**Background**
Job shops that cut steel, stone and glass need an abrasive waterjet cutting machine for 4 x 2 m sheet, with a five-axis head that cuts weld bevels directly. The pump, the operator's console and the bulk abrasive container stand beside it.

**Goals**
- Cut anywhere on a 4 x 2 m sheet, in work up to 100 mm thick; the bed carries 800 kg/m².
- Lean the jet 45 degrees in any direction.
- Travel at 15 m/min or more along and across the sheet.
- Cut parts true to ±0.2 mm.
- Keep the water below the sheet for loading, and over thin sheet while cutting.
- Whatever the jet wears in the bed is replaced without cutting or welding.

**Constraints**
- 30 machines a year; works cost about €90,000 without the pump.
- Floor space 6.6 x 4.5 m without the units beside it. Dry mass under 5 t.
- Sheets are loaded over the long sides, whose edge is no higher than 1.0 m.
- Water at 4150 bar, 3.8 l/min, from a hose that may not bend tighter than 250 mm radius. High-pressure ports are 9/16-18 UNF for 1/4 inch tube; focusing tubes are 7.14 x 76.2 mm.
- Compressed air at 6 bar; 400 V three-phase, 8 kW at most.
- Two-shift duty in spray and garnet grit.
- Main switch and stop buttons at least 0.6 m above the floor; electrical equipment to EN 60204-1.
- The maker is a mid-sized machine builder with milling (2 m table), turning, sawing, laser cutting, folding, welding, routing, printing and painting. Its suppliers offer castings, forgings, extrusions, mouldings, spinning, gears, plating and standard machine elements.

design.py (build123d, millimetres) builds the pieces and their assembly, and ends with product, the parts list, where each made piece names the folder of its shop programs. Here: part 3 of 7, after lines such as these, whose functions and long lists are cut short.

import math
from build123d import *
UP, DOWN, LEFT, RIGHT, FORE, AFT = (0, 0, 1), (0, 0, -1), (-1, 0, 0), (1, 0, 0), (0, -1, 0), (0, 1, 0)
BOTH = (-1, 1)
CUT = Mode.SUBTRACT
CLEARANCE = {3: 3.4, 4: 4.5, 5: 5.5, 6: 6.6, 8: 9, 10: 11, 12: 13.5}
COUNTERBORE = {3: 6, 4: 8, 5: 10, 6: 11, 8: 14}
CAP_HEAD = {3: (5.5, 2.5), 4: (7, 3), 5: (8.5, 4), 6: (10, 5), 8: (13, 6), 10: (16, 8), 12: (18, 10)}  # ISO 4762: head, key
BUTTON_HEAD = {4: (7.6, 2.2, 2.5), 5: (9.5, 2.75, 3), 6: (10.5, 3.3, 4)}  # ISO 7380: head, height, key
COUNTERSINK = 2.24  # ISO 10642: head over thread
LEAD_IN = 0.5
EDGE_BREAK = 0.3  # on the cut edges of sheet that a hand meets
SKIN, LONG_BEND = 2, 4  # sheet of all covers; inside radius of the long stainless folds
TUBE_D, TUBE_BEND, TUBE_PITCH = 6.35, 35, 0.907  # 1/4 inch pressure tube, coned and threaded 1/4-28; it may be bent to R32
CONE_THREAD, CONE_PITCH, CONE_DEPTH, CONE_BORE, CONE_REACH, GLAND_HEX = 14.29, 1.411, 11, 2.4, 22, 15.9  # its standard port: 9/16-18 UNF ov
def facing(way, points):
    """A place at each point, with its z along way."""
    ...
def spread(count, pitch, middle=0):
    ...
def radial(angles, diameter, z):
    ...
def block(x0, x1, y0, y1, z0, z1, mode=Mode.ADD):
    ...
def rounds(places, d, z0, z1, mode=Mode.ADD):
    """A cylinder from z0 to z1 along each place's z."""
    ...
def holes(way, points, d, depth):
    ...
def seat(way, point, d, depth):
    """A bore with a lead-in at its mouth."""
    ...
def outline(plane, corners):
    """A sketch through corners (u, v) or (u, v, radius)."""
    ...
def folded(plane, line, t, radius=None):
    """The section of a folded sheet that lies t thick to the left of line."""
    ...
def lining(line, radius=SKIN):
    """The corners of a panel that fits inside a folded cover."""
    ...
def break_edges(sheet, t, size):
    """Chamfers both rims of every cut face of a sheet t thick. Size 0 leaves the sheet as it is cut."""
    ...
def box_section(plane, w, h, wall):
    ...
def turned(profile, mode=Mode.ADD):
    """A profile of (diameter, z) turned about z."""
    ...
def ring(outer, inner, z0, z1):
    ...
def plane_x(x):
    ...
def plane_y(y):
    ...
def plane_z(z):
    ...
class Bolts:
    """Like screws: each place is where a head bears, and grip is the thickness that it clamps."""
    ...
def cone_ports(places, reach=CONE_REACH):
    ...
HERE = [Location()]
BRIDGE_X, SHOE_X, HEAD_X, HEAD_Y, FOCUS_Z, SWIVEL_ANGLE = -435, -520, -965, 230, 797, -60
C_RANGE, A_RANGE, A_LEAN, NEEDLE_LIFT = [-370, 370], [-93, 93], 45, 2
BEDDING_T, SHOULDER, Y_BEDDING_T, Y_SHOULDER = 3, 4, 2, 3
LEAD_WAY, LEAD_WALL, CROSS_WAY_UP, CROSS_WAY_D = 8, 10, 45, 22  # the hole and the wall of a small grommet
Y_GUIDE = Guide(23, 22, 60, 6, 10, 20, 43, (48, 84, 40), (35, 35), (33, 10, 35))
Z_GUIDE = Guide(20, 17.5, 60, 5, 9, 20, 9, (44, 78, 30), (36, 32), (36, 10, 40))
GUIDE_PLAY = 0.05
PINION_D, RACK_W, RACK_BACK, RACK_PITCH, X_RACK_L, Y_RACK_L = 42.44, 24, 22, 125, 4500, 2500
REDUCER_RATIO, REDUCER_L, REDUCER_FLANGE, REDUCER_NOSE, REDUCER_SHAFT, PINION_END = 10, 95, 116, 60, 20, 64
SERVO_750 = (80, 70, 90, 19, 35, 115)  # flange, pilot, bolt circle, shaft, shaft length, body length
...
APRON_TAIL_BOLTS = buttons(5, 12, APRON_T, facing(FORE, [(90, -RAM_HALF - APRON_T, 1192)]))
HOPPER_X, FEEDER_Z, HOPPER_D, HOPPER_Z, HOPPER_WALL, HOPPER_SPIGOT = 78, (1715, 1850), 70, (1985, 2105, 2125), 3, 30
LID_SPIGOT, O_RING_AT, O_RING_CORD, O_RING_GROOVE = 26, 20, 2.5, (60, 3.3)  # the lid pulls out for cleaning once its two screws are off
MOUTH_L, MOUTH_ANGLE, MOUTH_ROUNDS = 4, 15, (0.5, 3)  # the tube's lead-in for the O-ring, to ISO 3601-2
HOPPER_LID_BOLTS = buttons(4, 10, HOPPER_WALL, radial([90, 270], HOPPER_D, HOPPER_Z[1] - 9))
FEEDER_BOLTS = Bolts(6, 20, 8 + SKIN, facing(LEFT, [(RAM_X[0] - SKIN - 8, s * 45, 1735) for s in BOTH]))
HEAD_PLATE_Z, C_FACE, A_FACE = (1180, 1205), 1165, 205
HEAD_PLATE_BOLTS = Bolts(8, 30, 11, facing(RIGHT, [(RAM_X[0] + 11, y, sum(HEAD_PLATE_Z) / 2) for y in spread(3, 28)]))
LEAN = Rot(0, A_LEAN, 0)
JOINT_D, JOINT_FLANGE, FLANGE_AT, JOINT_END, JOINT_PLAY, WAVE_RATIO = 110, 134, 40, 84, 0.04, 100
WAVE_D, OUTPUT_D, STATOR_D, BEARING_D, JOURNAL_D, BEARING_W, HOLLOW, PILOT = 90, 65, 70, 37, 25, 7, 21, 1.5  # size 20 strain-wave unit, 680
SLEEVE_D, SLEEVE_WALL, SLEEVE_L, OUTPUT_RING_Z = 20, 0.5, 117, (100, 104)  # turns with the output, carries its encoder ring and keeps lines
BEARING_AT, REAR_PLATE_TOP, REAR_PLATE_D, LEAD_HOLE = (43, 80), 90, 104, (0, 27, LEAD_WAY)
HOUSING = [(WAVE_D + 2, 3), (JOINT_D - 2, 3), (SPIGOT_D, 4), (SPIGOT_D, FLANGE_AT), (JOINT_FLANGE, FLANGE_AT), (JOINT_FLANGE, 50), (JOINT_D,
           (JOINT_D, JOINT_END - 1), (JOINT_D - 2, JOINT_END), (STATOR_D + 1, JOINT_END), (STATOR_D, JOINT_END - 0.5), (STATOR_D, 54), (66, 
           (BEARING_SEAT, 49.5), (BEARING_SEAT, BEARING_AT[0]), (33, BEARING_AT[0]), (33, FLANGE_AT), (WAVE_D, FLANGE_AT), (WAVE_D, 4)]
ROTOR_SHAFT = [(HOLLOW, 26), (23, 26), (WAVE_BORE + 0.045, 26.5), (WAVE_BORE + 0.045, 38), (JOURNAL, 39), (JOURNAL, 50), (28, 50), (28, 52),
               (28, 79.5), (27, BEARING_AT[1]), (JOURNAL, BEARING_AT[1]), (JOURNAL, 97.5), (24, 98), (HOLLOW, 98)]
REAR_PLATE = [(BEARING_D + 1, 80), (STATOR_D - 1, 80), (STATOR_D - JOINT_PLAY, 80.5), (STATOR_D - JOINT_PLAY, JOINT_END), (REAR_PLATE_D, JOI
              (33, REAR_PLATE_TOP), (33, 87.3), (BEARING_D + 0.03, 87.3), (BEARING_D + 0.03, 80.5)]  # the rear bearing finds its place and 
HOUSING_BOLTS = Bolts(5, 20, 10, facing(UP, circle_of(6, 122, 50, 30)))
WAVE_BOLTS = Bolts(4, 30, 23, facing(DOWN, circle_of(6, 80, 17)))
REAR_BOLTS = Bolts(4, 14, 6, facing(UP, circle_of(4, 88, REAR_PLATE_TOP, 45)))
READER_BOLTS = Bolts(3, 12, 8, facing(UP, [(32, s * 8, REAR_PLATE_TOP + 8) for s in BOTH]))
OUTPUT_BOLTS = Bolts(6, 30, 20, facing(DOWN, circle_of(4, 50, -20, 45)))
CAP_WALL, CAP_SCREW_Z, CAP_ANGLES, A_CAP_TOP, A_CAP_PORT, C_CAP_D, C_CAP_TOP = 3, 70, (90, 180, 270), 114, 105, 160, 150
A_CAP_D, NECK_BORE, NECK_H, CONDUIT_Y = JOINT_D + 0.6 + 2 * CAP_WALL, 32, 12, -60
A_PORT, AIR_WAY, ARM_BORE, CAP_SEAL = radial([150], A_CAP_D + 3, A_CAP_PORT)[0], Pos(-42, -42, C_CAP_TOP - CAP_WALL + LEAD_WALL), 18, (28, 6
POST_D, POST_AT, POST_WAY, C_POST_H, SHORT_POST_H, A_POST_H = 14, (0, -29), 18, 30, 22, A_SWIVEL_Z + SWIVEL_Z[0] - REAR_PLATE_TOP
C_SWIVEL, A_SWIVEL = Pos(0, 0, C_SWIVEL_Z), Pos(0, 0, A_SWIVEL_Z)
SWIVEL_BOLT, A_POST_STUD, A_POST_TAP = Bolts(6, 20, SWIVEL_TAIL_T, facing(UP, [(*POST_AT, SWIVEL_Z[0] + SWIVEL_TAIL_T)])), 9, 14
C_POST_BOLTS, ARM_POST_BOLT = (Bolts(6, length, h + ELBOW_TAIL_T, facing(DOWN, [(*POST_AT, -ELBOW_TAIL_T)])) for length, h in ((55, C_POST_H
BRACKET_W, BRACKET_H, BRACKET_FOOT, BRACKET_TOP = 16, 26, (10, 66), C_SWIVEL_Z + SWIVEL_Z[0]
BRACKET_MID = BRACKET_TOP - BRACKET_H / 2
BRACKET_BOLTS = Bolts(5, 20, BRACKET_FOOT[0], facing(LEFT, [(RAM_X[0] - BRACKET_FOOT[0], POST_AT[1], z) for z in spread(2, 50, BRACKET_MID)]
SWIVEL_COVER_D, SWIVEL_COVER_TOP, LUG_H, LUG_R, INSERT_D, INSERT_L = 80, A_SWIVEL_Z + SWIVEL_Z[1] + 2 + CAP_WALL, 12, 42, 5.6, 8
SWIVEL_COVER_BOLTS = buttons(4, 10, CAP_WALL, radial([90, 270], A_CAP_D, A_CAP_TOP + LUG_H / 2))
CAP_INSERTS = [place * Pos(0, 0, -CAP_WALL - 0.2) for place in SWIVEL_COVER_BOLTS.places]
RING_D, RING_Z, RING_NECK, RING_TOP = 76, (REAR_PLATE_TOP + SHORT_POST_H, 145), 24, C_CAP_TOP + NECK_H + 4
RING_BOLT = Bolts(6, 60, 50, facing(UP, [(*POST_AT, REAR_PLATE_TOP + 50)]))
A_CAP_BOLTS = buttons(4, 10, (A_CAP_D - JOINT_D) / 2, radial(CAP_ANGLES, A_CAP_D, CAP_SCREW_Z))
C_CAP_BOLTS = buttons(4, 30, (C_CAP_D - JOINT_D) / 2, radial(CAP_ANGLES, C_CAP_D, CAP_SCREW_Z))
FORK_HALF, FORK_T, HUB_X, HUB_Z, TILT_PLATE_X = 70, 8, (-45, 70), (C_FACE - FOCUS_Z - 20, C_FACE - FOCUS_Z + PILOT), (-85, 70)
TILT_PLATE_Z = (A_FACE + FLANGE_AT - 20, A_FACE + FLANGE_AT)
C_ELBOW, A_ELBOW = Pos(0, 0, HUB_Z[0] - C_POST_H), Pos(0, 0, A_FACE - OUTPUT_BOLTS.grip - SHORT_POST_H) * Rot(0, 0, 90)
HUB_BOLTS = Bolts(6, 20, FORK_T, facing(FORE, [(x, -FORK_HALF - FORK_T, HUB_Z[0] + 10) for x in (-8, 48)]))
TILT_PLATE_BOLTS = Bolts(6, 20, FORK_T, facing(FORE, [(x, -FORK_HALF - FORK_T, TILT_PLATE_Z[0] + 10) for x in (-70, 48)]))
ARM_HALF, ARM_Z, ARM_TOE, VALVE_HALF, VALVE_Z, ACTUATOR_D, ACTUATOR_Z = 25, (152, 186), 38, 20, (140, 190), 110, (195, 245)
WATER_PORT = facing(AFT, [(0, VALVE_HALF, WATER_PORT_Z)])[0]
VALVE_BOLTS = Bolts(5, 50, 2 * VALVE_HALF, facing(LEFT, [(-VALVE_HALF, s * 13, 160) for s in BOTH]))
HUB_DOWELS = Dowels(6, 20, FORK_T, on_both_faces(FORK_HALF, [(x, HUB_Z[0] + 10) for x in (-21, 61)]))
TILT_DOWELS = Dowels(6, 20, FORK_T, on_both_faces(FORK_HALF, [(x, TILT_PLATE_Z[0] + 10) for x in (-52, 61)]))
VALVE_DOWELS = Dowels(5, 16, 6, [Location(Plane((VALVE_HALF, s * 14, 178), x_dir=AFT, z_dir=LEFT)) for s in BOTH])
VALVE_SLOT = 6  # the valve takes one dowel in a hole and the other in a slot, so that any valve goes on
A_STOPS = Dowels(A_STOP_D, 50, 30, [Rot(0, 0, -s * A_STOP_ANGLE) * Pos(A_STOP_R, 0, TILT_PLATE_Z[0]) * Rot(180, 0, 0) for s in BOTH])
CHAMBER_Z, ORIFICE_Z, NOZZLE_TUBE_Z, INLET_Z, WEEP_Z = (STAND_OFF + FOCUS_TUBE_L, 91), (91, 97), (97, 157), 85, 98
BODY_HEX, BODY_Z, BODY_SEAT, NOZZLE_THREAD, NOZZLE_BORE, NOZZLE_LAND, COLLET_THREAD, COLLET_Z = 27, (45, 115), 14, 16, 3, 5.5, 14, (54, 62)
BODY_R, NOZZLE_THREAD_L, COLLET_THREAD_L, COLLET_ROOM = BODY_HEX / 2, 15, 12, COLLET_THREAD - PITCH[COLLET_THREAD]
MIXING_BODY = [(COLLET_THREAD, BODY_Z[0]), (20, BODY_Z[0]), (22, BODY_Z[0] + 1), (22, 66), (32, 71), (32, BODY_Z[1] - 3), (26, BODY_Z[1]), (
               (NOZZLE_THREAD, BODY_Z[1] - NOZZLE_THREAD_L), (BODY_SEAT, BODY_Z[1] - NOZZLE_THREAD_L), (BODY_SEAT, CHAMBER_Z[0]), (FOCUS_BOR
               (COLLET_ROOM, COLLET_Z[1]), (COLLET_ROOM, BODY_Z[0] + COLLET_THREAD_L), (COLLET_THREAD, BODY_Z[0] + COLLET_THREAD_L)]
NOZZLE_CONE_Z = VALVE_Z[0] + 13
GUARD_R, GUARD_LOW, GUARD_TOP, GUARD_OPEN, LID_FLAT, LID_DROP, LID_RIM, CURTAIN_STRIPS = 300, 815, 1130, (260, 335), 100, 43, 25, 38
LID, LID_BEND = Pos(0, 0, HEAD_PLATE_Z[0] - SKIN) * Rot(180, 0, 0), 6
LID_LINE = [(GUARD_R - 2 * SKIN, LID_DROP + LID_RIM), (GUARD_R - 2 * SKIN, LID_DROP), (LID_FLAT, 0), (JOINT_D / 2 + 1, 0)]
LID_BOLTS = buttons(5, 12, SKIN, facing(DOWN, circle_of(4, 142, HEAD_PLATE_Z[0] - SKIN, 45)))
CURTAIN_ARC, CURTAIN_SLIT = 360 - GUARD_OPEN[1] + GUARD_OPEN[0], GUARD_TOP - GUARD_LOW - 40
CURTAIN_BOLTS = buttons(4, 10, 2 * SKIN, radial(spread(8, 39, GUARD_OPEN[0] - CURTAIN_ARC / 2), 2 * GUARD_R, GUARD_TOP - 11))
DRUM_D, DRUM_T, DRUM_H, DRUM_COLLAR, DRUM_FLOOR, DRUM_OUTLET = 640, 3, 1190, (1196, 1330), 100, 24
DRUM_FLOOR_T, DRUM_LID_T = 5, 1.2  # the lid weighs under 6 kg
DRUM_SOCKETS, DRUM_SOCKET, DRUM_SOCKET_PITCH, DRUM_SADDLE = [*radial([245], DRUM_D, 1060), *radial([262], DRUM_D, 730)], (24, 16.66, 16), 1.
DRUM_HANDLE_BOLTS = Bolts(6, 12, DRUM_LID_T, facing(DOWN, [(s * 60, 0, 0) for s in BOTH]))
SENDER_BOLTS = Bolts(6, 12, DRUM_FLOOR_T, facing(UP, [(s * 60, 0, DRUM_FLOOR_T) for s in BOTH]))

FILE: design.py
def make_end_plate():
    half, low = END_PLATE_W / 2, SHOE_Z[0]
    with BuildPart() as part:
        extrude(outline(plane_y(SHOE_OUT), [(-half, low, 10), (half, low, 10), (half, END_PLATE_TOP, 10), (-half, END_PLATE_TOP, 10)]), END_PLATE_T)
        holes(AFT, [(0, SHOE_OUT, PINION_Z)], REDUCER_FLANGE + 4, END_PLATE_T)
        holes(AFT, [(BRIDGE_X - SHOE_X, SHOE_OUT, BRIDGE_MID)], CABLE_WAY, END_PLATE_T)
        slot(Pos(TRAY_WAY[0], END_PLATE_OUT, TRAY_WAY[1]) * Rot(90, 0, 0), 90, 30, END_PLATE_T, 90)
        holes(AFT, [(s * X_SWITCH_AT, SHOE_OUT, X_GREASE_Z + 12) for s in BOTH], 46, END_PLATE_T)
        SHOE_BOLTS.clear()
        FLANGE_BOLTS.at(BRIDGE_ON_SHOE).clear()
        rounds(SHOE_DOWELS, DOWEL_D, 0, END_PLATE_T, CUT)
        TRAY_ARM_BOLTS.at(BRIDGE_ON_SHOE).tap(END_PLATE_T)
        X_DRIVER_BOLTS.tap(END_PLATE_T)
        BRIDGE_COVER_BOLTS.at(*COVER_EDGES).tap()
    return part.part


def make_bridge_beam():
    with BuildPart() as part:
        extrude(box_section(Plane((0, 0, BRIDGE_MID), x_dir=RIGHT, z_dir=FORE), BRIDGE_TUBE, BRIDGE_TUBE, BRIDGE_WALL), BRIDGE_HALF, both=True)
    return part.part


def make_bridge_flange():
    with BuildPart() as part:
        with BuildSketch(plane_y(-BRIDGE_HALF)):
            with Locations((0, sum(FLANGE_Z) / 2)):
                RectangleRounded(FLANGE_W, FLANGE_Z[1] - FLANGE_Z[0], 10)
            with Locations((0, BRIDGE_MID)):
                Circle(CABLE_WAY / 2, mode=CUT)
        extrude(amount=FLANGE_T)
        FLANGE_BOLTS.tap(FLANGE_T)
    return part.part


def make_y_seat():
    with BuildPart() as part:
        block(-Y_SEAT_W / 2, Y_SEAT_W / 2, -Y_GUIDE.length / 2, Y_GUIDE.length / 2, BRIDGE_TOP, BRIDGE_TOP + Y_SEAT_T)
        Y_GUIDE.bolts().at(*Y_RAILS).tap(Y_SEAT_T + Y_BEDDING_T)
        Y_RACK_BOLTS.at(Y_RACK).tap(Y_SEAT_T + Y_BEDDING_T)
    return part.part


def make_y_bedding():
    """The second rail is set parallel by running the carriage along the first."""
    half = Y_GUIDE.length / 2
    with BuildPart() as part:
        block(-Y_SEAT_W / 2, Y_SEAT_W / 2, -half, half, Y_SEAT_TOP - Y_BEDDING_T, Y_SEAT_TOP)
        block(Y_RACK.position.X + RACK_BACK, Y_RAIL_AT - Y_GUIDE.w / 2, -half, half, Y_SEAT_TOP, Y_SEAT_TOP + Y_SHOULDER)
        Y_GUIDE.bolts().at(*Y_RAILS).core(Y_BEDDING_T)
        Y_RACK_BOLTS.at(Y_RACK).core(Y_BEDDING_T)
    return part.part


def make_bridge_cover(edge=EDGE_BREAK):
    with BuildPart() as part:
        extrude(folded(Plane.YZ, BRIDGE_COVER_LINE, SKIN), END_PLATE_W / 2 + SKIN, both=True)
        break_edges(part, SKIN, edge)
        holes(FORE, [(0, BRIDGE_COVER_LINE[2][0], COVER_LOCK_Z)], LOCK_D + 0.5, SKIN)
    return part.part


def make_bridge_cover_side():
    corners, back = lining(BRIDGE_COVER_LINE), SHOE_OUT
    with BuildPart() as part:
        extrude(outline(plane_x(END_PLATE_W / 2), [*corners, (back, corners[-1][1]), (back, COVER_STEP_Z, 3), (corners[0][0], COVER_STEP_Z)]), SKIN)
        BRIDGE_COVER_BOLTS.clear()
    return part.part


def make_x_chain_driver():
    top, front = X_LOOP.position.Z + X_CHAIN[2] + DRIVER_T, X_TRAY_Y[0] - 6
    with BuildPart() as part:
        line = [(END_PLATE_OUT - DRIVER_T, 640), (END_PLATE_OUT - DRIVER_T, top), (front, top), (front, X_DRIVER_LOW)]
        extrude(folded(plane_x(X_DRIVER_X[0]), line, DRIVER_T), X_DRIVER_X[1] - X_DRIVER_X[0])
        slot(Pos(X_DRIVER_WAY, X_LOOP.position.Y, top), X_CHAIN[0] + 6, 50, DRIVER_T, 90)
        X_DRIVER_BOLTS.clear()
        X_CHAIN_MOVING.at(X_LOOP).within(SHOES[0]).clear()
    return part.part


def make_hose_driver():
    low, back = HOSE_LOOP.position.Z + HOSE_CHAIN[2], -END_PLATE_OUT
    with BuildPart() as part:
        extrude(folded(plane_x(X_DRIVER_X[0]), [(back, 640), (back, low), (HOSE_TRAY_Y[1], low)], DRIVER_T), X_DRIVER_X[1] - X_DRIVER_X[0])
        for bolts in (HOSE_DRIVER_BOLTS, HOSE_MOVING.at(HOSE_LOOP).within(SHOES[0]), UNION_BOLT.at(UNION)):
            bolts.clear()
    return part.part


def make_tray_arm():
    with BuildPart() as part:
        block(TRAY_ARM_X, Y_TRAY_X[0], SHOE_OUT, SHOE_OUT + TRAY_ARM_T, *TRAY_ARM_Z)
        TRAY_ARM_BOLTS.clear()
        TRAY_BOLTS.tap()
    return part.part


def y_tray_line():
    (left, right), (low, top) = Y_TRAY_X, Y_TRAY_Z
    return [(left, top), (left, low), (right, low), (right, top)]


def make_y_tray(edge=EDGE_BREAK):
    with BuildPart() as part:
        extrude(folded(Plane.XZ, y_tray_line(), SKIN, LONG_BEND), Y_TRAY_HALF, both=True)
        break_edges(part, SKIN, edge)
        for bolts in (TRAY_BOLTS.at(*TRAY_ARMS), Y_CHAIN_FIXED.at(Y_LOOP), TRAY_ELBOW_BOLT.at(TRAY_ELBOW, *TUBE_CLAMPS)):
            bolts.clear()
        holes(DOWN, [(sum(Y_TRAY_X) / 2, y, Y_TRAY_Z[0]) for y in TRAY_DRAIN_Y], TRAY_DRAIN_D, SKIN)
    return part.part


def make_y_tray_end():
    with BuildPart() as part:
        extrude(outline(Plane.XZ, lining(y_tray_line(), LONG_BEND)), SKIN)
    return part.part


# ---- carriage

def make_carriage_base():
    with BuildPart() as part:
        block(*BASE_X, -BASE_HALF, BASE_HALF, BASE_LOW, BASE_TOP)
        seat(UP, Y_DRIVE.position, REDUCER_NOSE, BASE_T)
        holes(UP, [(*BASE_CABLE_WAY[:2], BASE_TOP)], BASE_CABLE_WAY[2], BASE_T)
        holes(UP, [(Y_SWITCH.position.X, Y_SWITCH.position.Y, BASE_TOP)], SWITCH_D, BASE_T)
        holes(UP, [(*Y_GREASE, BASE_TOP)], BRUSH_STUD[0], BASE_T)
        REDUCER_BOLTS.at(Y_DRIVE).tap()
        Y_BLOCK_BOLTS.at(*Y_BLOCKS).clear(BASE_T - Y_BLOCK_BOLTS.grip)
        BOX_BOLTS.at(BOX).tap()
        both_faces(CHEEK_BOLTS).tap()
        BASE_DOWELS.seats()
    return part.part


def both_faces(bolts):
    """The screws of a front face, and their like on the rear face."""
    rear = facing(AFT, [(p.position.X, -p.position.Y, p.position.Z) for p in bolts.places])
    return Bolts(bolts.d, bolts.length, bolts.grip, bolts.places + rear, bolts.kind)


def cheek_holes():
    """What both cheeks have."""
    both_faces(CHEEK_BOLTS).clear()
    both_faces(MOUNT_BOLTS).clear()
    both_faces(HOOD_BOLTS).tap(CHEEK_T)
    BASE_DOWELS.fits()
    MOUNT_DOWELS.fits()
    rounds(CHEEK_PORTS, CHEEK_PORT_D, -CHEEK_T, 0, CUT)


def make_carriage_cheek(edge=EDGE_BREAK):
    with BuildPart() as part:
        extrude(outline(plane_y(-BASE_HALF), CHEEK), CHEEK_T)
        break_edges(part, CHEEK_T, edge)
        cheek_holes()
        for bolts in (MAST_BOLTS, ISLAND_BOLTS.at(VALVE_ISLAND), SOCKET_BOLTS.at(HEAD_SOCKET), DISTRIBUTOR_BOLTS.at(DISTRIBUTOR)):
            bolts.tap(CHEEK_T)
        holes(FORE, [HEAD_SOCKET.position], 30, CHEEK_T)
    return part.part


def make_rear_cheek(edge=EDGE_BREAK):
    x, width, top = CHEEK_NOTCH
    with BuildPart() as part:
        extrude(outline(plane_y(CHEEK_OUT), CHEEK), CHEEK_T)
        extrude(outline(plane_y(CHEEK_OUT), [(x - width / 2, BRIDGE_MID), (x + width / 2, BRIDGE_MID), (x + width / 2, top, 6), (x - width / 2, top, 6)]), CHEEK_T, mode=CUT)
        break_edges(part, CHEEK_T, edge)
        cheek_holes()
        Y_DRIVER_BOLTS.tap(CHEEK_T)
    return part.part


def make_hood(edge=EDGE_BREAK):
    with BuildPart() as part:
        extrude(folded(Plane.XZ, HOOD_LINE, SKIN), CHEEK_OUT + SKIN, both=True)
        block(HOOD_LINE[-1][0], HOOD_NOTCH[0], -HOOD_NOTCH[1], HOOD_NOTCH[1], HOOD_LINE[-1][1] - SKIN, HOOD_LINE[-1][1], CUT)
        for s in BOTH:
            block(HOOD_LINE[0][0] - SKIN, HOOD_LINE[0][0], s * (BASE_HALF - 1), s * (CHEEK_OUT + SKIN), HOOD_LINE[0][1], CHEEK[-3][1] + 1, CUT)
        break_edges(part, SKIN, edge)
    return part.part


def make_hood_face(edge=EDGE_BREAK):
    with BuildPart() as part:
        extrude(outline(plane_y(-CHEEK_OUT), [*lining(HOOD_LINE), *HOOD_CUT_OUT]), SKIN)
        break_edges(part, SKIN, edge)
        HOOD_BOLTS.clear()
    return part.part


def make_mast():
    with BuildPart() as part:
        extrude(box_section(Plane((MAST_X, MAST_Y, BASE_TOP)), MAST, MAST, MAST_WALL), MAST_TOP - BASE_TOP)
        break_edges(part, MAST_WALL, EDGE_BREAK)
        for bolts in (MAST_BOLTS, MAST_ELBOW_BOLT):
            bolts.clear()
            rounds(bolts.places, 15, MAST_WALL, MAST, CUT)  # lets the screw in
    return part.part


def make_y_chain_driver():
    low, x = Y_LOOP.position.Z + Y_CHAIN[2], Y_LOOP.position.X
    with BuildPart() as part:
        extrude(folded(plane_x(x - 45), [(CHEEK_OUT, low + 33), (CHEEK_OUT, low), (CHEEK_OUT + 45, low)], DRIVER_T), 90)
        Y_DRIVER_BOLTS.clear()
        Y_CHAIN_MOVING.at(Y_LOOP).within(Pos(0, HEAD_Y, 0)).clear()
    return part.part


def make_valve_board():
    with BuildPart() as part:
        with BuildSketch():
            Rectangle(BOARD_L, BOARD_W)
            with Locations(*BOARD_HOLES):
                Circle(1.6, mode=CUT)
        extrude(amount=BOARD_T)
    return part.part


# ---- Z axis

def make_z_mount():
    with BuildPart() as part:
        block(*MOUNT_X, -BASE_HALF, BASE_HALF, *MOUNT_Z)
        block(MOUNT_X[0], CHANNEL_FLOOR, -CHANNEL_HALF, CHANNEL_HALF, *MOUNT_Z, CUT)
        Z_BLOCK_BOLTS.at(*Z_BLOCKS).clear(MOUNT_X[1] - MOUNT_X[0] - Z_BLOCK_BOLTS.grip)
        NUT_BRACKET_BOLTS.clear()
        both_faces(MOUNT_BOLTS).within(ON_CARRIAGE).tap()
        MOUNT_DOWELS.at(ON_CARRIAGE.inverse()).seats()
        holes(RIGHT, [(MOUNT_X[1], Z_SWITCH.position.Y, Z_SWITCH.position.Z)], SWITCH_WELL, Z_WELL_DEPTH)
        holes(RIGHT, [(MOUNT_X[1], *NUT_GREASE)], GREASE_HOLE, MOUNT_X[1] - CHANNEL_FLOOR)
        holes(RIGHT, [(MOUNT_X[1], Z_SWITCH.position.Y, Z_SWITCH.position.Z)], SWITCH_D, MOUNT_X[1] - MOUNT_X[0])
    return part.part


def make_ram():
    with BuildPart() as part:
        block(*RAM_X, -RAM_HALF, RAM_HALF, *RAM_Z)
        Z_GUIDE.bolts().at(*Z_RAILS).tap(RAM_X[1] - RAM_X[0])
        BEARING_BLOCK_BOLTS.clear(8)
        HEAD_PLATE_BOLTS.clear(9)
        for bolts in (FEEDER_BOLTS, BRACKET_BOLTS):
            bolts.tap(RAM_X[1] - RAM_X[0])
        for bolts in (both_faces(RAM_COVER_BOLTS), both_faces(APRON_BOLTS), Z_DOG_BOLT.at(*Z_DOGS), CLIP_STUDS):
            bolts.tap()
    return part.part

def make_ram_dog():
    with BuildPart() as part:
        block(-8, Z_SWITCH.position.X - SWITCH_GAP - RAM_EDGE_X, 0, Z_DOG_T, -Z_DOG_H / 2, Z_DOG_H / 2)
        Z_DOG_BOLT.clear()
    return part.part


def make_nut_bracket():
    with BuildPart() as part:
        block(-NUT_BRACKET_HALF, CHANNEL_FLOOR - SCREW_X, -NUT_BRACKET_HALF, NUT_BRACKET_HALF, *NUT_BRACKET_Z)
        seat(UP, (0, 0, NUT_BRACKET_Z[1]), NUT_D, NUT_BRACKET_Z[1] - NUT_BRACKET_Z[0])
        NUT_BOLTS.tap()
        NUT_BRACKET_BOLTS.within(Z_SCREW).tap()
    return part.part


def make_bearing_block():
    half = BEARING_BLOCK / 2
    with BuildPart() as part:
        block(-half, half, -half, half, THRUST_Z, MOTOR_Z)
        seat(DOWN, (0, 0, THRUST_Z), THRUST_D, THRUST_W)
        seat(UP, (0, 0, MOTOR_Z), SERVO_400[1], 4)
        holes(UP, [(0, 0, MOTOR_Z)], 36, MOTOR_Z - THRUST_Z - THRUST_W - 4)
        holes(UP, [(0, 0, MOTOR_Z)], 24, MOTOR_Z - THRUST_Z)
        rounds(COUPLING_BOLTS.places, 7, 0, half, CUT)  # reach the coupling's clamp screws
        THRUST_CAP_BOLTS.tap()
        Z_MOTOR_BOLTS.at(Pos(0, 0, MOTOR_Z)).tap()
        BEARING_BLOCK_BOLTS.within(Z_SCREW).tap()
    return part.part


def make_bearing_cap():
    with BuildPart() as part:
        with BuildSketch(plane_z(THRUST_Z - THRUST_CAP_T)):
            RectangleRounded(44, 44, 6)
            Circle(12, mode=CUT)
        extrude(amount=THRUST_CAP_T)
        THRUST_CAP_BOLTS.clear()
    return part.part


def make_ram_cover(edge=EDGE_BREAK):
    x, half = RAM_X[0] - SKIN, RAM_HALF + SKIN
    with BuildPart() as part:
        extrude(folded(plane_z(RAM_COVER_Z[0]), [(RAM_COVER_X, half), (x - SKIN, half), (x - SKIN, -half), (RAM_COVER_X, -half)], SKIN), RAM_COVER_Z[1] - RAM_COVER_Z[0])
        block(x - SKIN, x, POST_AT[1] - BRACKET_W / 2 - 1, POST_AT[1] + BRACKET_W / 2 + 1, *spread(2, BRACKET_FOOT[1] + 2, BRACKET_MID), CUT)
        block(x - SKIN, x, -60, 60, FEEDER_Z[0] - 2, RAM_COVER_Z[1], CUT)
        break_edges(part, SKIN, edge)
        for bolts in (both_faces(RAM_COVER_BOLTS), both_faces(BELLOWS_PLATE_BOLTS), Z_DOG_BOLT.at(*Z_DOGS), CLIP_STUDS):
            bolts.clear()
    return part.part


def make_bellows_plate():
    """Roofs the upper Z bellows, round the bearing block."""
    half = BEARING_BLOCK / 2 + 0.5
    with BuildPart() as part:
        block(RAM_X[1], Z_BELLOWS_X[1] + 2, -RAM_HALF, RAM_HALF, *BELLOWS_PLATE_Z)
        block(RAM_X[1], SCREW_X + half, -half, half, *BELLOWS_PLATE_Z, CUT)
        both_faces(BELLOWS_PLATE_BOLTS).tap()
    return part.part


def make_swivel_bracket():
    foot_x, tip = RAM_X[0] - BRACKET_FOOT[0], -BRACKET_W / 2
    (low, top), (arm_low, arm_top) = spread(2, BRACKET_FOOT[1], BRACKET_MID), spread(2, BRACKET_H, BRACKET_MID)
    corners = [(tip, arm_low), (foot_x, arm_low, 4), (foot_x, low), (RAM_X[0], low), (RAM_X[0], top), (foot_x, top), (foot_x, arm_top, 4), (tip, arm_top)]
    with BuildPart() as part:
        extrude(outline(plane_y(POST_AT[1] + BRACKET_W / 2), corners), BRACKET_W)
        BRACKET_BOLTS.clear()
        SWIVEL_BOLT.at(C_SWIVEL).tap()
    return part.part


def make_z_apron():
    (low, top), step, tail = APRON_Z, RAM_X[0] - 4, HEAD_PLATE_Z[1]
    with BuildPart() as part:
        floor = [(APRON_FLOOR_X - 10, low), (APRON_FLOOR_X, RAM_Z[0] - APRON_T), (APRON_X, RAM_Z[0] - APRON_T, 2 * APRON_T)]
        extrude(outline(plane_y(-RAM_HALF), [(APRON_TAIL, low), *floor, (APRON_X, top), (step, top), (step, tail, 3), (APRON_TAIL, tail)]), APRON_T)
        APRON_BOLTS.clear()
        APRON_TAIL_BOLTS.clear()
    return part.part


def make_apron_back():
    """Its floor closes the ram's foot and carries the lower Z bellows."""
    low = RAM_Z[0] - APRON_T
    with BuildPart() as part:
        extrude(folded(Plane.XZ, [(APRON_FLOOR_X, low), (APRON_X, low), (APRON_X, APRON_Z[1])], APRON_T), RAM_HALF, both=True)
        holes(UP, [(APRON_DRAIN[0], 0, RAM_Z[0])], APRON_DRAIN[1], APRON_T)
    return part.part


def hopper_base_profile():
    low, top, bore = FEEDER_Z[1], HOPPER_Z[0], HOPPER_D - 2 * HOPPER_WALL - 0.2
    return [(16, low - 20), (HOPPER_SPIGOT - 1.1, low - 20), (HOPPER_SPIGOT - 0.1, low - 19.5), (HOPPER_SPIGOT - 0.1, low), (HOPPER_D, low), (HOPPER_D, top), (bore, top),
            (bore, top + 11.5), (bore - 1, top + 12),
            (bore - 6, top + 12), (16, top - 38)]


def hopper_tube_profile():
    (low, top, _), bore = HOPPER_Z, HOPPER_D - 2 * HOPPER_WALL
    mouth = bore + 2 * MOUTH_L * math.tan(math.radians(MOUTH_ANGLE))
    return [(bore, low), (HOPPER_D, low), (HOPPER_D, top), (mouth, top, MOUTH_ROUNDS[0]), (bore, top - MOUTH_L, MOUTH_ROUNDS[1])]


def hopper_lid_profile():
    _, low, top = HOPPER_Z
    bore = HOPPER_D - 2 * HOPPER_WALL - 0.2
    return [(12, low - LID_SPIGOT), (bore - 1, low - LID_SPIGOT), (bore, low - LID_SPIGOT + 0.5), (bore, low), (HOPPER_D, low), (HOPPER_D, top - 3), (HOPPER_D - 6, top), (12, top)]


def make_hopper_base():
    with BuildPart() as part:
        turned(hopper_base_profile())
    return part.part


def make_hopper_tube():
    """The O-ring passes the screw holes, whose inner edges are rounded by hand."""
    with BuildPart() as part:
        turned(hopper_tube_profile())
        HOPPER_LID_BOLTS.clear()
    return part.part


def make_hopper_lid():
    with BuildPart() as part:
        turned(hopper_lid_profile())
        turned(ring(HOPPER_D, O_RING_GROOVE[0], *spread(2, O_RING_GROOVE[1], HOPPER_Z[1] - O_RING_AT)), CUT)
        holes(UP, [(-20, 0, HOPPER_Z[2])], 5, HOPPER_Z[2] - HOPPER_Z[1] + LID_SPIGOT)  # lets the conveying air out
        HOPPER_LID_BOLTS.tap()
    return part.part


# ---- head

def make_head_plate():
    low, top = HEAD_PLATE_Z
    with BuildPart() as part:
        with BuildSketch(plane_z(low)):
            Circle(RAM_HALF)
            Rectangle(RAM_X[0], 2 * RAM_HALF, align=(Align.MIN, Align.CENTER))
        extrude(amount=top - low)
        seat(UP, (0, 0, top), JOINT_D, top - low)
        HOUSING_BOLTS.at(Pos(0, 0, C_FACE)).tap()
        LID_BOLTS.tap(top - low)
        HEAD_PLATE_BOLTS.tap()
        both_faces(APRON_TAIL_BOLTS).tap()
    return part.part


def make_joint_housing():
    with BuildPart() as part:
        turned(HOUSING)
        HOUSING_BOLTS.clear()
        for bolts in (WAVE_BOLTS, REAR_BOLTS, A_CAP_BOLTS):
            bolts.tap()
    return part.part


def make_rotor_shaft():
    with BuildPart() as part:
        turned(ROTOR_SHAFT)
    return part.part


def make_rear_plate():
    with BuildPart() as part:
        turned(REAR_PLATE)
        REAR_BOLTS.clear()
        for bolts in (READER_BOLTS, RING_BOLT):
            bolts.tap(REAR_PLATE_TOP - BEARING_AT[1])
        holes(UP, [(*LEAD_HOLE[:2], REAR_PLATE_TOP)], LEAD_HOLE[2], REAR_PLATE_TOP - BEARING_AT[1])
    return part.part


def make_a_cap():
    """Shuts the motor off from the swivel, whose post passes through its top between two lugs for the cover."""
    inside, low, top, (seal_d, seal_w) = A_CAP_D - 2 * CAP_WALL, CAP_SCREW_Z - 12, A_CAP_TOP, CAP_SEAL
    with BuildPart() as part:
        turned([(inside + 1, low), (A_CAP_D, low), (A_CAP_D, top), (seal_d + 1, top), (seal_d, top - LEAD_IN), (seal_d, top - seal_w), (SLEEVE_D + 2, top - seal_w),
                (SLEEVE_D + 2, top - seal_w - 2), (seal_d + 6, top - seal_w - 2), (seal_d + 6, top - CAP_WALL), (inside - 4, top - CAP_WALL, 3), (inside - 4, JOINT_END),
                (inside, JOINT_END), (inside, low + LEAD_IN)])
        A_CAP_BOLTS.clear()
        rounds([A_PORT], LEAD_WAY + 6, -LEAD_WALL, 0)
        rounds([A_PORT], LEAD_WAY, -LEAD_WALL, 0, CUT)
        holes(UP, [(*POST_AT, top)], POST_WAY, CAP_WALL)
        for angle in (90, 270):
            extrude(sector(top, LUG_R, inside / 2 - 0.2, angle - 8, 16), LUG_H, dir=UP)
        rounds(CAP_INSERTS, INSERT_D - 0.04, -INSERT_L - 2, 1, CUT)
        rounds(radial([0], A_CAP_D, JOINT_END + 4), 3, -8, 1, CUT)  # lets condensation out
    return part.part


def make_swivel_cover():
    """Goes on over the fitted tube; what the swivel weeps runs out of the notch at its lowest side."""
    low, top, inside = A_CAP_TOP, SWIVEL_COVER_TOP, A_CAP_D - 2 * CAP_WALL
    with BuildPart() as part:
        turned([(inside, low), (A_CAP_D, low), (A_CAP_D, low + LUG_H + 3, 20), (SWIVEL_COVER_D, top, 6), (0, top), (0, top - CAP_WALL), (SWIVEL_COVER_D - 4, top - CAP_WALL, 3),
                (inside, low + LUG_H + 2)])
        block(-A_CAP_D / 2, -CONE_REACH, -TUBE_D, TUBE_D, low, top - 10, CUT)
        block(LUG_R, A_CAP_D / 2, -10, 10, low, low + 10, CUT)
        SWIVEL_COVER_BOLTS.clear()
    return part.part


def make_bore_sleeve():
    with BuildPart() as part:
        turned(ring(SLEEVE_D, SLEEVE_D - 2 * SLEEVE_WALL, 0, SLEEVE_L))
    return part.part


def swivel_post(height):
    with BuildPart() as part:
        turned(ring(POST_D, CLEARANCE[6], 0, height))
    return part.part


def make_c_post():
    return swivel_post(C_POST_H)


def make_a_post():
    with BuildPart() as part:
        turned([(0, -A_POST_STUD), (6, -A_POST_STUD), (6, 0), (POST_D, 0), (POST_D, A_POST_H), (0, A_POST_H)])
        holes(UP, [(0, 0, A_POST_H)], 6, A_POST_TAP)
        for s in BOTH:
            block(s * 6, s * POST_D, -POST_D, POST_D, A_POST_H - 10, A_POST_H, CUT)  # spanner flats
    return part.part


def make_short_post():
    return swivel_post(SHORT_POST_H)


def make_c_cap():
    inside = C_CAP_D - 2 * CAP_WALL
    with BuildPart() as part:
        turned([(inside, FLANGE_AT), (C_CAP_D, FLANGE_AT), (C_CAP_D, C_CAP_TOP, 6), (44, C_CAP_TOP), (44, C_CAP_TOP + NECK_H), (NECK_BORE, C_CAP_TOP + NECK_H),
                (NECK_BORE, C_CAP_TOP - CAP_WALL), (inside, C_CAP_TOP - CAP_WALL, 3)])
        rounds(C_CAP_BOLTS.places, 14, 0.3 - C_CAP_BOLTS.grip, -CAP_WALL + 1)
        C_CAP_BOLTS.clear()
        socket = [Pos(0, CONDUIT_Y, C_CAP_TOP)]  # takes the conduit's end
        rounds(socket, 26, -1, NECK_H)
        rounds(socket, 20.2, 0, NECK_H, CUT)
        rounds(socket, 14, -CAP_WALL, 0, CUT)
        rounds([AIR_WAY], LEAD_WAY + 6, -LEAD_WALL, 0)
        rounds([AIR_WAY], LEAD_WAY, -LEAD_WALL, 0, CUT)
    return part.part


def make_swivel_hub():
    with BuildPart() as part:
        extrude(outline(plane_z(HUB_Z[0]), [(HUB_X[0], -FORK_HALF, 15), (HUB_X[1], -FORK_HALF), (HUB_X[1], FORK_HALF), (HUB_X[0], FORK_HALF, 15)]), HUB_Z[1] - HUB_Z[0])
        seat(UP, (0, 0, HUB_Z[1]), OUTPUT_D + JOINT_PLAY, PILOT)
        holes(UP, [(0, 0, HUB_Z[1])], 24, HUB_Z[1] - HUB_Z[0])
        OUTPUT_BOLTS.at(Pos(0, 0, C_FACE - FOCUS_Z)).clear()
        both_faces(HUB_BOLTS).tap()
        HUB_DOWELS.seats()
        C_POST_BOLTS.at(C_ELBOW).tap()
    return part.part


def leaned(x, z):
    """A point of the tilt axis' frame in the swivel's."""
    point = (LEAN * Pos(x, 0, z)).position
    return point.X, point.Z


def make_swivel_cheek():
    toe = TILT_PLATE_X[1]
    corners = [(-30, HUB_Z[1] - 1, 4), (-30, HUB_Z[0], 4), (*leaned(toe, TILT_PLATE_Z[0]), 4), (*leaned(toe, TILT_PLATE_Z[1]), 4), (*leaned(-75, TILT_PLATE_Z[1] + 10), 15),
               (*leaned(-75, 330), 12), (HUB_X[1] + 15, HUB_Z[1] - 1, 20)]
    with BuildPart() as part:
        extrude(outline(plane_y(-FORK_HALF), corners), FORK_T)
        HUB_BOLTS.clear()
        TILT_PLATE_BOLTS.at(LEAN).clear()
        HUB_DOWELS.fits()
        TILT_DOWELS.at(LEAN).fits()
    return part.part


def make_tilt_plate():
    with BuildPart() as part:
        block(*TILT_PLATE_X, -FORK_HALF, FORK_HALF, *TILT_PLATE_Z)
        seat(UP, (0, 0, TILT_PLATE_Z[1]), JOINT_D, TILT_PLATE_Z[1] - TILT_PLATE_Z[0])
        HOUSING_BOLTS.at(Pos(0, 0, A_FACE)).tap(TILT_PLATE_Z[1] - TILT_PLATE_Z[0])
        both_faces(TILT_PLATE_BOLTS).tap()
        TILT_DOWELS.seats()
        A_STOPS.seats()
    return part.part


def tilt_arm_outline():
    """Drawn about the tilt axis; its far end is square to the jet."""
    def upright(x, z):
        point = (LEAN.inverse() * Pos(x, 0, z)).position
        return point.X, point.Z

    def knee(z, along):
        return upright((along - z * math.cos(lean)) / math.sin(lean), z)

    lean, top, low = math.radians(A_LEAN), A_FACE + PILOT, A_FACE - OUTPUT_BOLTS.grip
    corners = [(ARM_TOE, low), (ARM_TOE, top), knee(ARM_Z[1], top), upright(VALVE_HALF, ARM_Z[1]), upright(VALVE_HALF, ARM_Z[0]), (*knee(ARM_Z[0], low), 7)]
    return outline(Plane.XZ, corners)


def make_tilt_arm():
    with BuildPart() as part:
        extrude(tilt_arm_outline(), ARM_HALF, both=True)
        holes(UP, [(0, 0, A_FACE + PILOT)], OUTPUT_D + JOINT_PLAY, PILOT)
        holes(UP, [(0, 0, A_FACE)], ARM_BORE, OUTPUT_BOLTS.grip)
        OUTPUT_BOLTS.at(Pos(0, 0, A_FACE)).clear()
        VALVE_BOLTS.within(LEAN).tap()
        VALVE_DOWELS.at(LEAN.inverse()).seats()
        ARM_POST_BOLT.at(A_ELBOW).tap()
    return part.part


def make_mixing_body():
    """Turned from hexagon bar, whose flats take the spanner."""
    with BuildPart() as part:
        with BuildSketch(plane_z(BODY_Z[0])):
            RegularPolygon(BODY_R, 6, major_radius=False, rotation=30)
        extrude(amount=BODY_Z[1] - BODY_Z[0])
        turned(MIXING_BODY, Mode.INTERSECT)
        holes(RIGHT, [(BODY_R, 0, INLET_Z)], 6, BODY_R)
        holes(LEFT, [(-BODY_R, 0, WEEP_Z)], 2, BODY_R)  # weep hole
    return part.part


def sector(z, inner, outer, start, arc):
    with BuildSketch(plane_z(z)) as sketch:
        with BuildLine():
            outside = CenterArc((0, 0), outer, start, arc)
            inside = CenterArc((0, 0), inner, start, arc)
            Line(outside @ 0, inside @ 0)
            Line(outside @ 1, inside @ 1)
        make_face()
    return sketch.sketch


def guard_opening():
    opening = sector(-SKIN, LID_FLAT + 10, GUARD_R + 30, 360 - GUARD_OPEN[1], GUARD_OPEN[1] - GUARD_OPEN[0]).face()
    return opening.fillet_2d(10, opening.vertices())


def make_guard_lid(edge=EDGE_BREAK):
    """Drawn upside down, as it lies on the spinning mandrel."""
    with BuildPart() as part:
        revolve(folded(Plane.XZ, LID_LINE, SKIN, LID_BEND), Axis.Z)
        break_edges(part, SKIN, edge)
        extrude(guard_opening(), LID_DROP + LID_RIM + SKIN, dir=UP, mode=CUT)  # its edges are broken too, and drawn square
        LID_BOLTS.within(LID).clear()
        CURTAIN_BOLTS.within(LID).clear()
    return part.part


def make_guard_curtain():
    step = CURTAIN_ARC / CURTAIN_STRIPS
    with BuildPart() as part:
        extrude(sector(GUARD_LOW, GUARD_R - SKIN, GUARD_R, GUARD_OPEN[1], CURTAIN_ARC), GUARD_TOP - GUARD_LOW, dir=UP)
        with PolarLocations(GUARD_R, CURTAIN_STRIPS - 1, GUARD_OPEN[1] + step, CURTAIN_ARC - step):
            with Locations((0, 0, GUARD_LOW)):
                Box(10, SKIN, CURTAIN_SLIT, align=(Align.CENTER, Align.CENTER, Align.MIN), mode=CUT)
        CURTAIN_BOLTS.clear()
    return part.part


# ---- abrasive drum

def make_drum_shell():
    with BuildPart() as part:
        turned(ring(DRUM_D, DRUM_D - 2 * DRUM_T, 0, DRUM_H))
        rounds(radial([180], DRUM_D, DRUM_FLOOR / 2), DRUM_OUTLET, -10, 1, CUT)
        rounds(DRUM_SOCKETS, DRUM_SOCKET[0], -10, 1, CUT)
    return part.part


def make_drum_collar():
    with BuildPart() as part:
        turned(ring(DRUM_D, DRUM_D - 2 * DRUM_LID_T, *DRUM_COLLAR))
        break_edges(part, DRUM_LID_T, EDGE_BREAK)
    return part.part


def make_drum_disc():
    with BuildPart() as part:
        turned(ring(DRUM_D - 2 * DRUM_LID_T, 0, 0, DRUM_LID_T))
        DRUM_HANDLE_BOLTS.clear()
    return part.part


def make_drum_floor():
    with BuildPart() as part:
        turned(ring(DRUM_D - 2 * DRUM_T, DRUM_OUTLET, 0, DRUM_FLOOR_T))
        SENDER_BOLTS.clear()
    return part.part


# ---- bought parts

def make_screw(bolts):
    d = bolts.d
    with BuildPart() as part:
        if bolts.kind == "ISO4762":
            (head, key), height = CAP_HEAD[d], d
            crown = [(d, 0), (head, 0), (head, 0.9 * d), (0.9 * head, d)]
        elif bolts.kind == "ISO7380":
            head, height, key = BUTTON_HEAD[d]
            crown = [(d, 0), (head, 0), (head, 0.15 * height), (0.9 * head, 0.4 * height), (1.2 * key, height)]
        else:
            head, height, key = COUNTERSINK * d, 0, BUTTON_HEAD[d][2]
            crown = [(d, (d - head) / 2), (head, 0)]
        turned([(0, -bolts.length), (d - 1, -bolts.length), (d, 0.5 - bolts.length), *crown, (0, height)])
        with BuildSketch(plane_z(height)):
            RegularPolygon(key / 2, 6, major_radius=False)
        extrude(amount=-0.6 * key, mode=CUT)
    return part.part


def make_turned(profile):
    with BuildPart() as part:
        turned(profile)
    return part.part


def hexagon(across, z0, z1):
    with BuildSketch(plane_z(z0)) as sketch:
        RegularPolygon(across / 2, 6, major_radius=False)
    extrude(sketch.sketch, z1 - z0)


def make_nut(across, bore, height):
    with BuildPart() as part:
        hexagon(across, 0, height)
        rounds(HERE, bore, 0, height, CUT)
    return part.part


def make_dowel(dowels):
    low, top = dowels.out - dowels.length, dowels.out
    return make_turned([(0, low), (dowels.d - 1, low), (dowels.d, low + 1), (dowels.d, top - 0.5), (dowels.d - 1, top), (0, top)])


def make_foot(d, stud, length, nut, nut_top):
    """A levelling foot with its spanner flats and its lock nut."""
    across, height = nut
    with BuildPart() as part:
        turned([(0, 0), (d, 0), (d, 4), (across + 8, 6), (stud, 6), (stud, length), (0, length)])
        hexagon(across, 6, nut_top - height - 2)
        hexagon(across, nut_top - height, nut_top)
    return part.part


def rail_section(guide, play=0):
    w, h, waist = guide.w / 2 + play, guide.h + play, guide.w / 8
    side = [(w, 0), (w, 0.3 * guide.h + play), (w - waist, 0.3 * guide.h + waist + play), (w - waist, 0.8 * guide.h - waist - play), (w, 0.8 * guide.h - play), (w, h)]
    return outline(Plane.YZ, side + [(-y, z) for y, z in side[::-1]])


def make_rail(guide):
    with BuildPart() as part:
        extrude(rail_section(guide), guide.length / 2, both=True)
        guide.bolts().clear(guide.h - guide.grip)
    return part.part


def make_guide_block(guide, bolts):
    with BuildPart() as part:
        block(-guide.block_l / 2, guide.block_l / 2, -guide.block_w / 2, guide.block_w / 2, 0.22 * guide.h, guide.block_h)
        extrude(rail_section(guide, GUIDE_PLAY), guide.block_l, both=True, mode=CUT)
        bolts.bought_tap()
    return part.part


def make_buffer(guide):
    """Sits on the rail, with a spigot in one of its screw holes."""
    bolt = guide.buffer_bolt()
    with BuildPart() as part:
        block(-guide.w / 2, guide.buffer_reach, -guide.w / 2, guide.w / 2, guide.h, guide.h + guide.buffer_h)
        rounds(HERE, COUNTERBORE[guide.d] - 0.2, guide.grip, guide.h)
        bolt.clear(20)
    return part.part


def make_rack(length, bolts):
    """Drawn to its pitch line, y = 0."""
    with BuildPart() as part:
        block(-length / 2, length / 2, 0.05, RACK_BACK, 0, RACK_W)
        bolts.clear(RACK_W - bolts.grip)
    return part.part


def make_pinion():
    """Drawn to its pitch circle; shrunk on and keyed."""
    with BuildPart() as part:
        turned(ring(PINION_D, PINION_BORE, -PINION_END, RACK_W - PINION_END))
        block(-3, 3, 0, REDUCER_SHAFT / 2 + 2.8, -PINION_END, 0, CUT)  # keyway, DIN 6885
    return part.part


def make_rack_brush():
    """Its bristles are drawn to the rack's pitch line"""
    (low, top), (d, length) = BRUSH_Z, BRUSH_STUD
    with BuildPart() as part:
        turned([(4, -length), (d, -length), (d, 0), (10, 0), (10, low), (BRUSH_D, low), (BRUSH_D, top), (0, top), (0, top - 4), (4, top - 4)])
        hexagon(12, 0, 8)
        rounds(HERE, 4, 0, 8, CUT)
        rounds([place for z in (low + 5, top - 6) for place in radial([0, 90], 0, z)], 1.5, -BRUSH_D / 2, BRUSH_D / 2, CUT)  # grease ways
    return part.part


def make_reducer_case():
    with BuildPart() as part:
        turned([(REDUCER_SHAFT + 0.1, -19), (REDUCER_NOSE - 1, -19), (REDUCER_NOSE - 0.04, -18.5), (REDUCER_NOSE - 0.04, 0), (REDUCER_FLANGE, 0), (REDUCER_FLANGE, 10), (80, 10),
                (80, 70), (REDUCER_SHAFT + 0.1, 70)])
        block(-40, 40, -40, 40, 70, REDUCER_L)
        turned([(0, 9.95), (62, 9.95), (62, 35.05), (14.1, 35.05), (14.1, 54.95), (42, 54.95), (42, REDUCER_L - 4), (SERVO_750[1], REDUCER_L - 4), (SERVO_750[1], REDUCER_L),
                (0, REDUCER_L)], CUT)
        rounds(INPUT_CLAMP.places, 9, 0, 40, CUT)  # reaches the clamp screw
        REDUCER_BOLTS.clear()
        SERVO_BOLTS.at(ON_REDUCER).bought_tap()
    return part.part


def make_reducer_output():
    with BuildPart() as part:
        turned([(0, -PINION_END), (REDUCER_SHAFT, -PINION_END), (REDUCER_SHAFT, 10), (60, 10), (60, 35), (0, 35)])
        block(-3, 3, 0, REDUCER_SHAFT / 2 + 2.5, 2 - PINION_END, 22 - PINION_END)
    return part.part


def make_reducer_input():
    shaft = SERVO_750[3]
    with BuildPart() as part:
        turned([(0, 35.1), (14, 35.1), (14, 55), (36, 55), (36, 88), (shaft, 88), (shaft, 59), (0, 59)])
        block(-3, 3, 0, shaft / 2 + 2.8, 59, 88, CUT)
        block(0, 18, -SLIT / 2, SLIT / 2, 66, 88, CUT)
        INPUT_CLAMP.clear(15)
        INPUT_CLAMP.bought_tap()
    return part.part


def make_servo_case(servo, bolts):
    flange, pilot, circle, shaft, _, length = servo
    with BuildPart() as part:
        with BuildSketch():
            RectangleRounded(flange, flange, 4)
        extrude(amount=10)
        with BuildSketch(plane_z(10)):
            Rectangle(flange, flange)
            Rectangle(circle - 12, circle - 12, rotation=45, mode=Mode.INTERSECT)
        extrude(amount=length - 10)
        rounds(HERE, pilot - 0.04, -3, 0)
        block(-10, 10, flange / 2 - 2, flange / 2 + SOCKET_H, length - SOCKET_AT - 10, length - SOCKET_AT + 10)  # keyed socket for power, brake and encoder
        turned([(0, -3), (shaft + 0.1, -3), (shaft + 0.1, 14.95), (0.6 * flange, 14.95), (0.6 * flange, length - 39.95), (shaft + 0.1, length - 39.95), (shaft + 0.1, length - 8),
                (0, length - 8)], CUT)
        bolts.clear()
    return part.part


def make_servo_rotor(servo):
    flange, _, _, shaft, out, length = servo
    key = round(shaft / 3)
    with BuildPart() as part:
        turned([(0, -out), (shaft, -out), (shaft, 15), (0.6 * flange - 1, 15), (0.6 * flange - 1, length - 40), (shaft, length - 40), (shaft, length - 10), (0, length - 10)])
        block(-key / 2, key / 2, 0, shaft / 2 + 2, 2 - out, -10)
    return part.part

def make_ball_screw():
    top = THRUST_Z + THRUST_W + 8
    return make_turned([(0, SCREW_LOW), (SCREW_D, SCREW_LOW), (SCREW_D, THRUST_Z), (12, THRUST_Z), (12, top), (10, top), (10, COUPLING_Z + COUPLING_HUB), (0, COUPLING_Z + COUPLING_HUB)])


def make_ball_nut():
    low, top = NUT_BRACKET_Z
    with BuildPart() as part:
        turned([(SCREW_D + 0.1, low), (NUT_D - 0.04, low), (NUT_D - 0.04, top), (48, top), (48, top + 10), (SCREW_D + 0.1, top + 10)])
        block(-20, 20, -30, 30, low, top + 10, Mode.INTERSECT)
        NUT_BOLTS.clear()
    return part.part


def make_coupling():
    low, top, shaft = COUPLING_Z, COUPLING_Z + COUPLING_L, SERVO_400[3]
    with BuildPart() as part:
        turned([(10, low), (30, low), (30, top), (shaft, top), (shaft, top - COUPLING_HUB - 0.5), (10, top - COUPLING_HUB - 0.5)])
        block(-2.5, 2.5, 0, shaft / 2 + 2.3, top - COUPLING_HUB, top, CUT)
        for z in (low, top - COUPLING_HUB):
            block(-SLIT / 2, SLIT / 2, -15, 0, z, z + COUPLING_HUB, CUT)
        COUPLING_BOLTS.clear(12)
        COUPLING_BOLTS.bought_tap()
    return part.part


def make_wave_case():
    with BuildPart() as part:
        turned([(OUTPUT_D + 0.1, 12), (WAVE_D - JOINT_PLAY, 12), (WAVE_D - JOINT_PLAY, FLANGE_AT), (52.1, FLANGE_AT), (52.1, 24.05), (OUTPUT_D + 0.1, 24.05),
                (OUTPUT_D + 0.1, 21.05), (69.1, 21.05), (69.1, 17.95), (OUTPUT_D + 0.1, 17.95)])
        WAVE_BOLTS.clear(5)
    return part.part


def make_wave_output():
    with BuildPart() as part:
        turned([(SLEEVE_D + JOINT_PLAY, 0), (OUTPUT_D - 1, 0), (OUTPUT_D, 0.5), (OUTPUT_D, 18), (69, 18), (69, 21), (OUTPUT_D, 21), (OUTPUT_D, 24), (52, 24), (52, 38), (50, 38), (50, 24),
                (SLEEVE_D + JOINT_PLAY, 24)])
        OUTPUT_BOLTS.bought_tap()
    return part.part


def make_encoder_reader():
    with BuildPart() as part:
        block(21, 38, -13, 13, REAR_PLATE_TOP, REAR_PLATE_TOP + 8)
        block(21, 27, -13, 13, REAR_PLATE_TOP + 8, OUTPUT_RING_Z[1] + 1)  # reads the output's ring
        READER_BOLTS.clear()
    return part.part


def make_slip_ring():
    low, top = RING_Z
    with BuildPart() as part:
        turned([(30.1, low), (RING_D, low), (RING_D, top), (30.1, top), (30.1, top - 7.95), (40.1, top - 7.95), (40.1, low + 7.95), (30.1, low + 7.95)])
        RING_BOLT.clear(top - REAR_PLATE_TOP - RING_BOLT.grip)
    return part.part


def make_slip_ring_rotor():
    """Sits on the sleeve's end; its leads and its air come out into its bore, whose mouth is rounded."""
    (low, top), bore, seat_d = RING_Z, SLEEVE_D - 2 * SLEEVE_WALL, SLEEVE_D + JOINT_PLAY
    return make_turned([(seat_d + 1, SLEEVE_L - 10), (30, SLEEVE_L - 10), (30, low + 8), (40, low + 8), (40, top - 8), (30, top - 8), (30, top - 1), (RING_NECK, top - 1),
                        (RING_NECK, RING_TOP, 0.5), (bore, RING_TOP, 1.5), (bore, SLEEVE_L), (seat_d, SLEEVE_L), (seat_d, SLEEVE_L - 10 + LEAD_IN)])


def nozzle_cone():
    """The 60 degree cone on which the nozzle tube seals in the valve."""
    top = NOZZLE_TUBE_Z[1]
    return [(NOZZLE_BORE + 2 * (top - NOZZLE_CONE_Z) * math.tan(math.radians(30)), NOZZLE_CONE_Z), (NOZZLE_BORE, top)]


def make_valve_body():
    low, top = VALVE_Z
    with BuildPart() as part:
        block(-VALVE_HALF, VALVE_HALF, -VALVE_HALF, VALVE_HALF, low, top)
        turned([(0, low), (NOZZLE_THREAD, low), (NOZZLE_THREAD, NOZZLE_CONE_Z), *nozzle_cone(), (1.5, NOZZLE_TUBE_Z[1] + 1), (1.5, 162), (6, 162), (6, 180), (3.06, 180), (3.06, top),
                (0, top)], CUT)
        cone_ports([WATER_PORT], VALVE_HALF)
        VALVE_DOWELS.fits()
        slot(VALVE_DOWELS.places[0], VALVE_SLOT, VALVE_DOWELS.d, -VALVE_DOWELS.out - 2)
        VALVE_BOLTS.clear()
    return part.part


def make_nozzle_tube():
    low, (wide, tip) = NOZZLE_TUBE_Z[0], nozzle_cone()
    with BuildPart() as part:
        turned([(NOZZLE_BORE, low), (NOZZLE_LAND, low), (BODY_SEAT - 1, low + 2), (BODY_SEAT - 1, low + 6), (NOZZLE_THREAD, low + 6), (NOZZLE_THREAD, wide[1] - 2), (wide[0], wide[1] - 2),
                wide, tip])
        hexagon(19, BODY_Z[1] + 6, VALVE_Z[0] - 6)
        rounds(HERE, NOZZLE_BORE, *NOZZLE_TUBE_Z, CUT)
    return part.part


def make_orifice():
    low, top = ORIFICE_Z
    return make_turned([(2, low), (BODY_SEAT - 1, low), (BODY_SEAT - 0.02, low + LEAD_IN), (BODY_SEAT - 0.02, top), (0.35, top), (0.35, top - 1), (2, top - 2)])
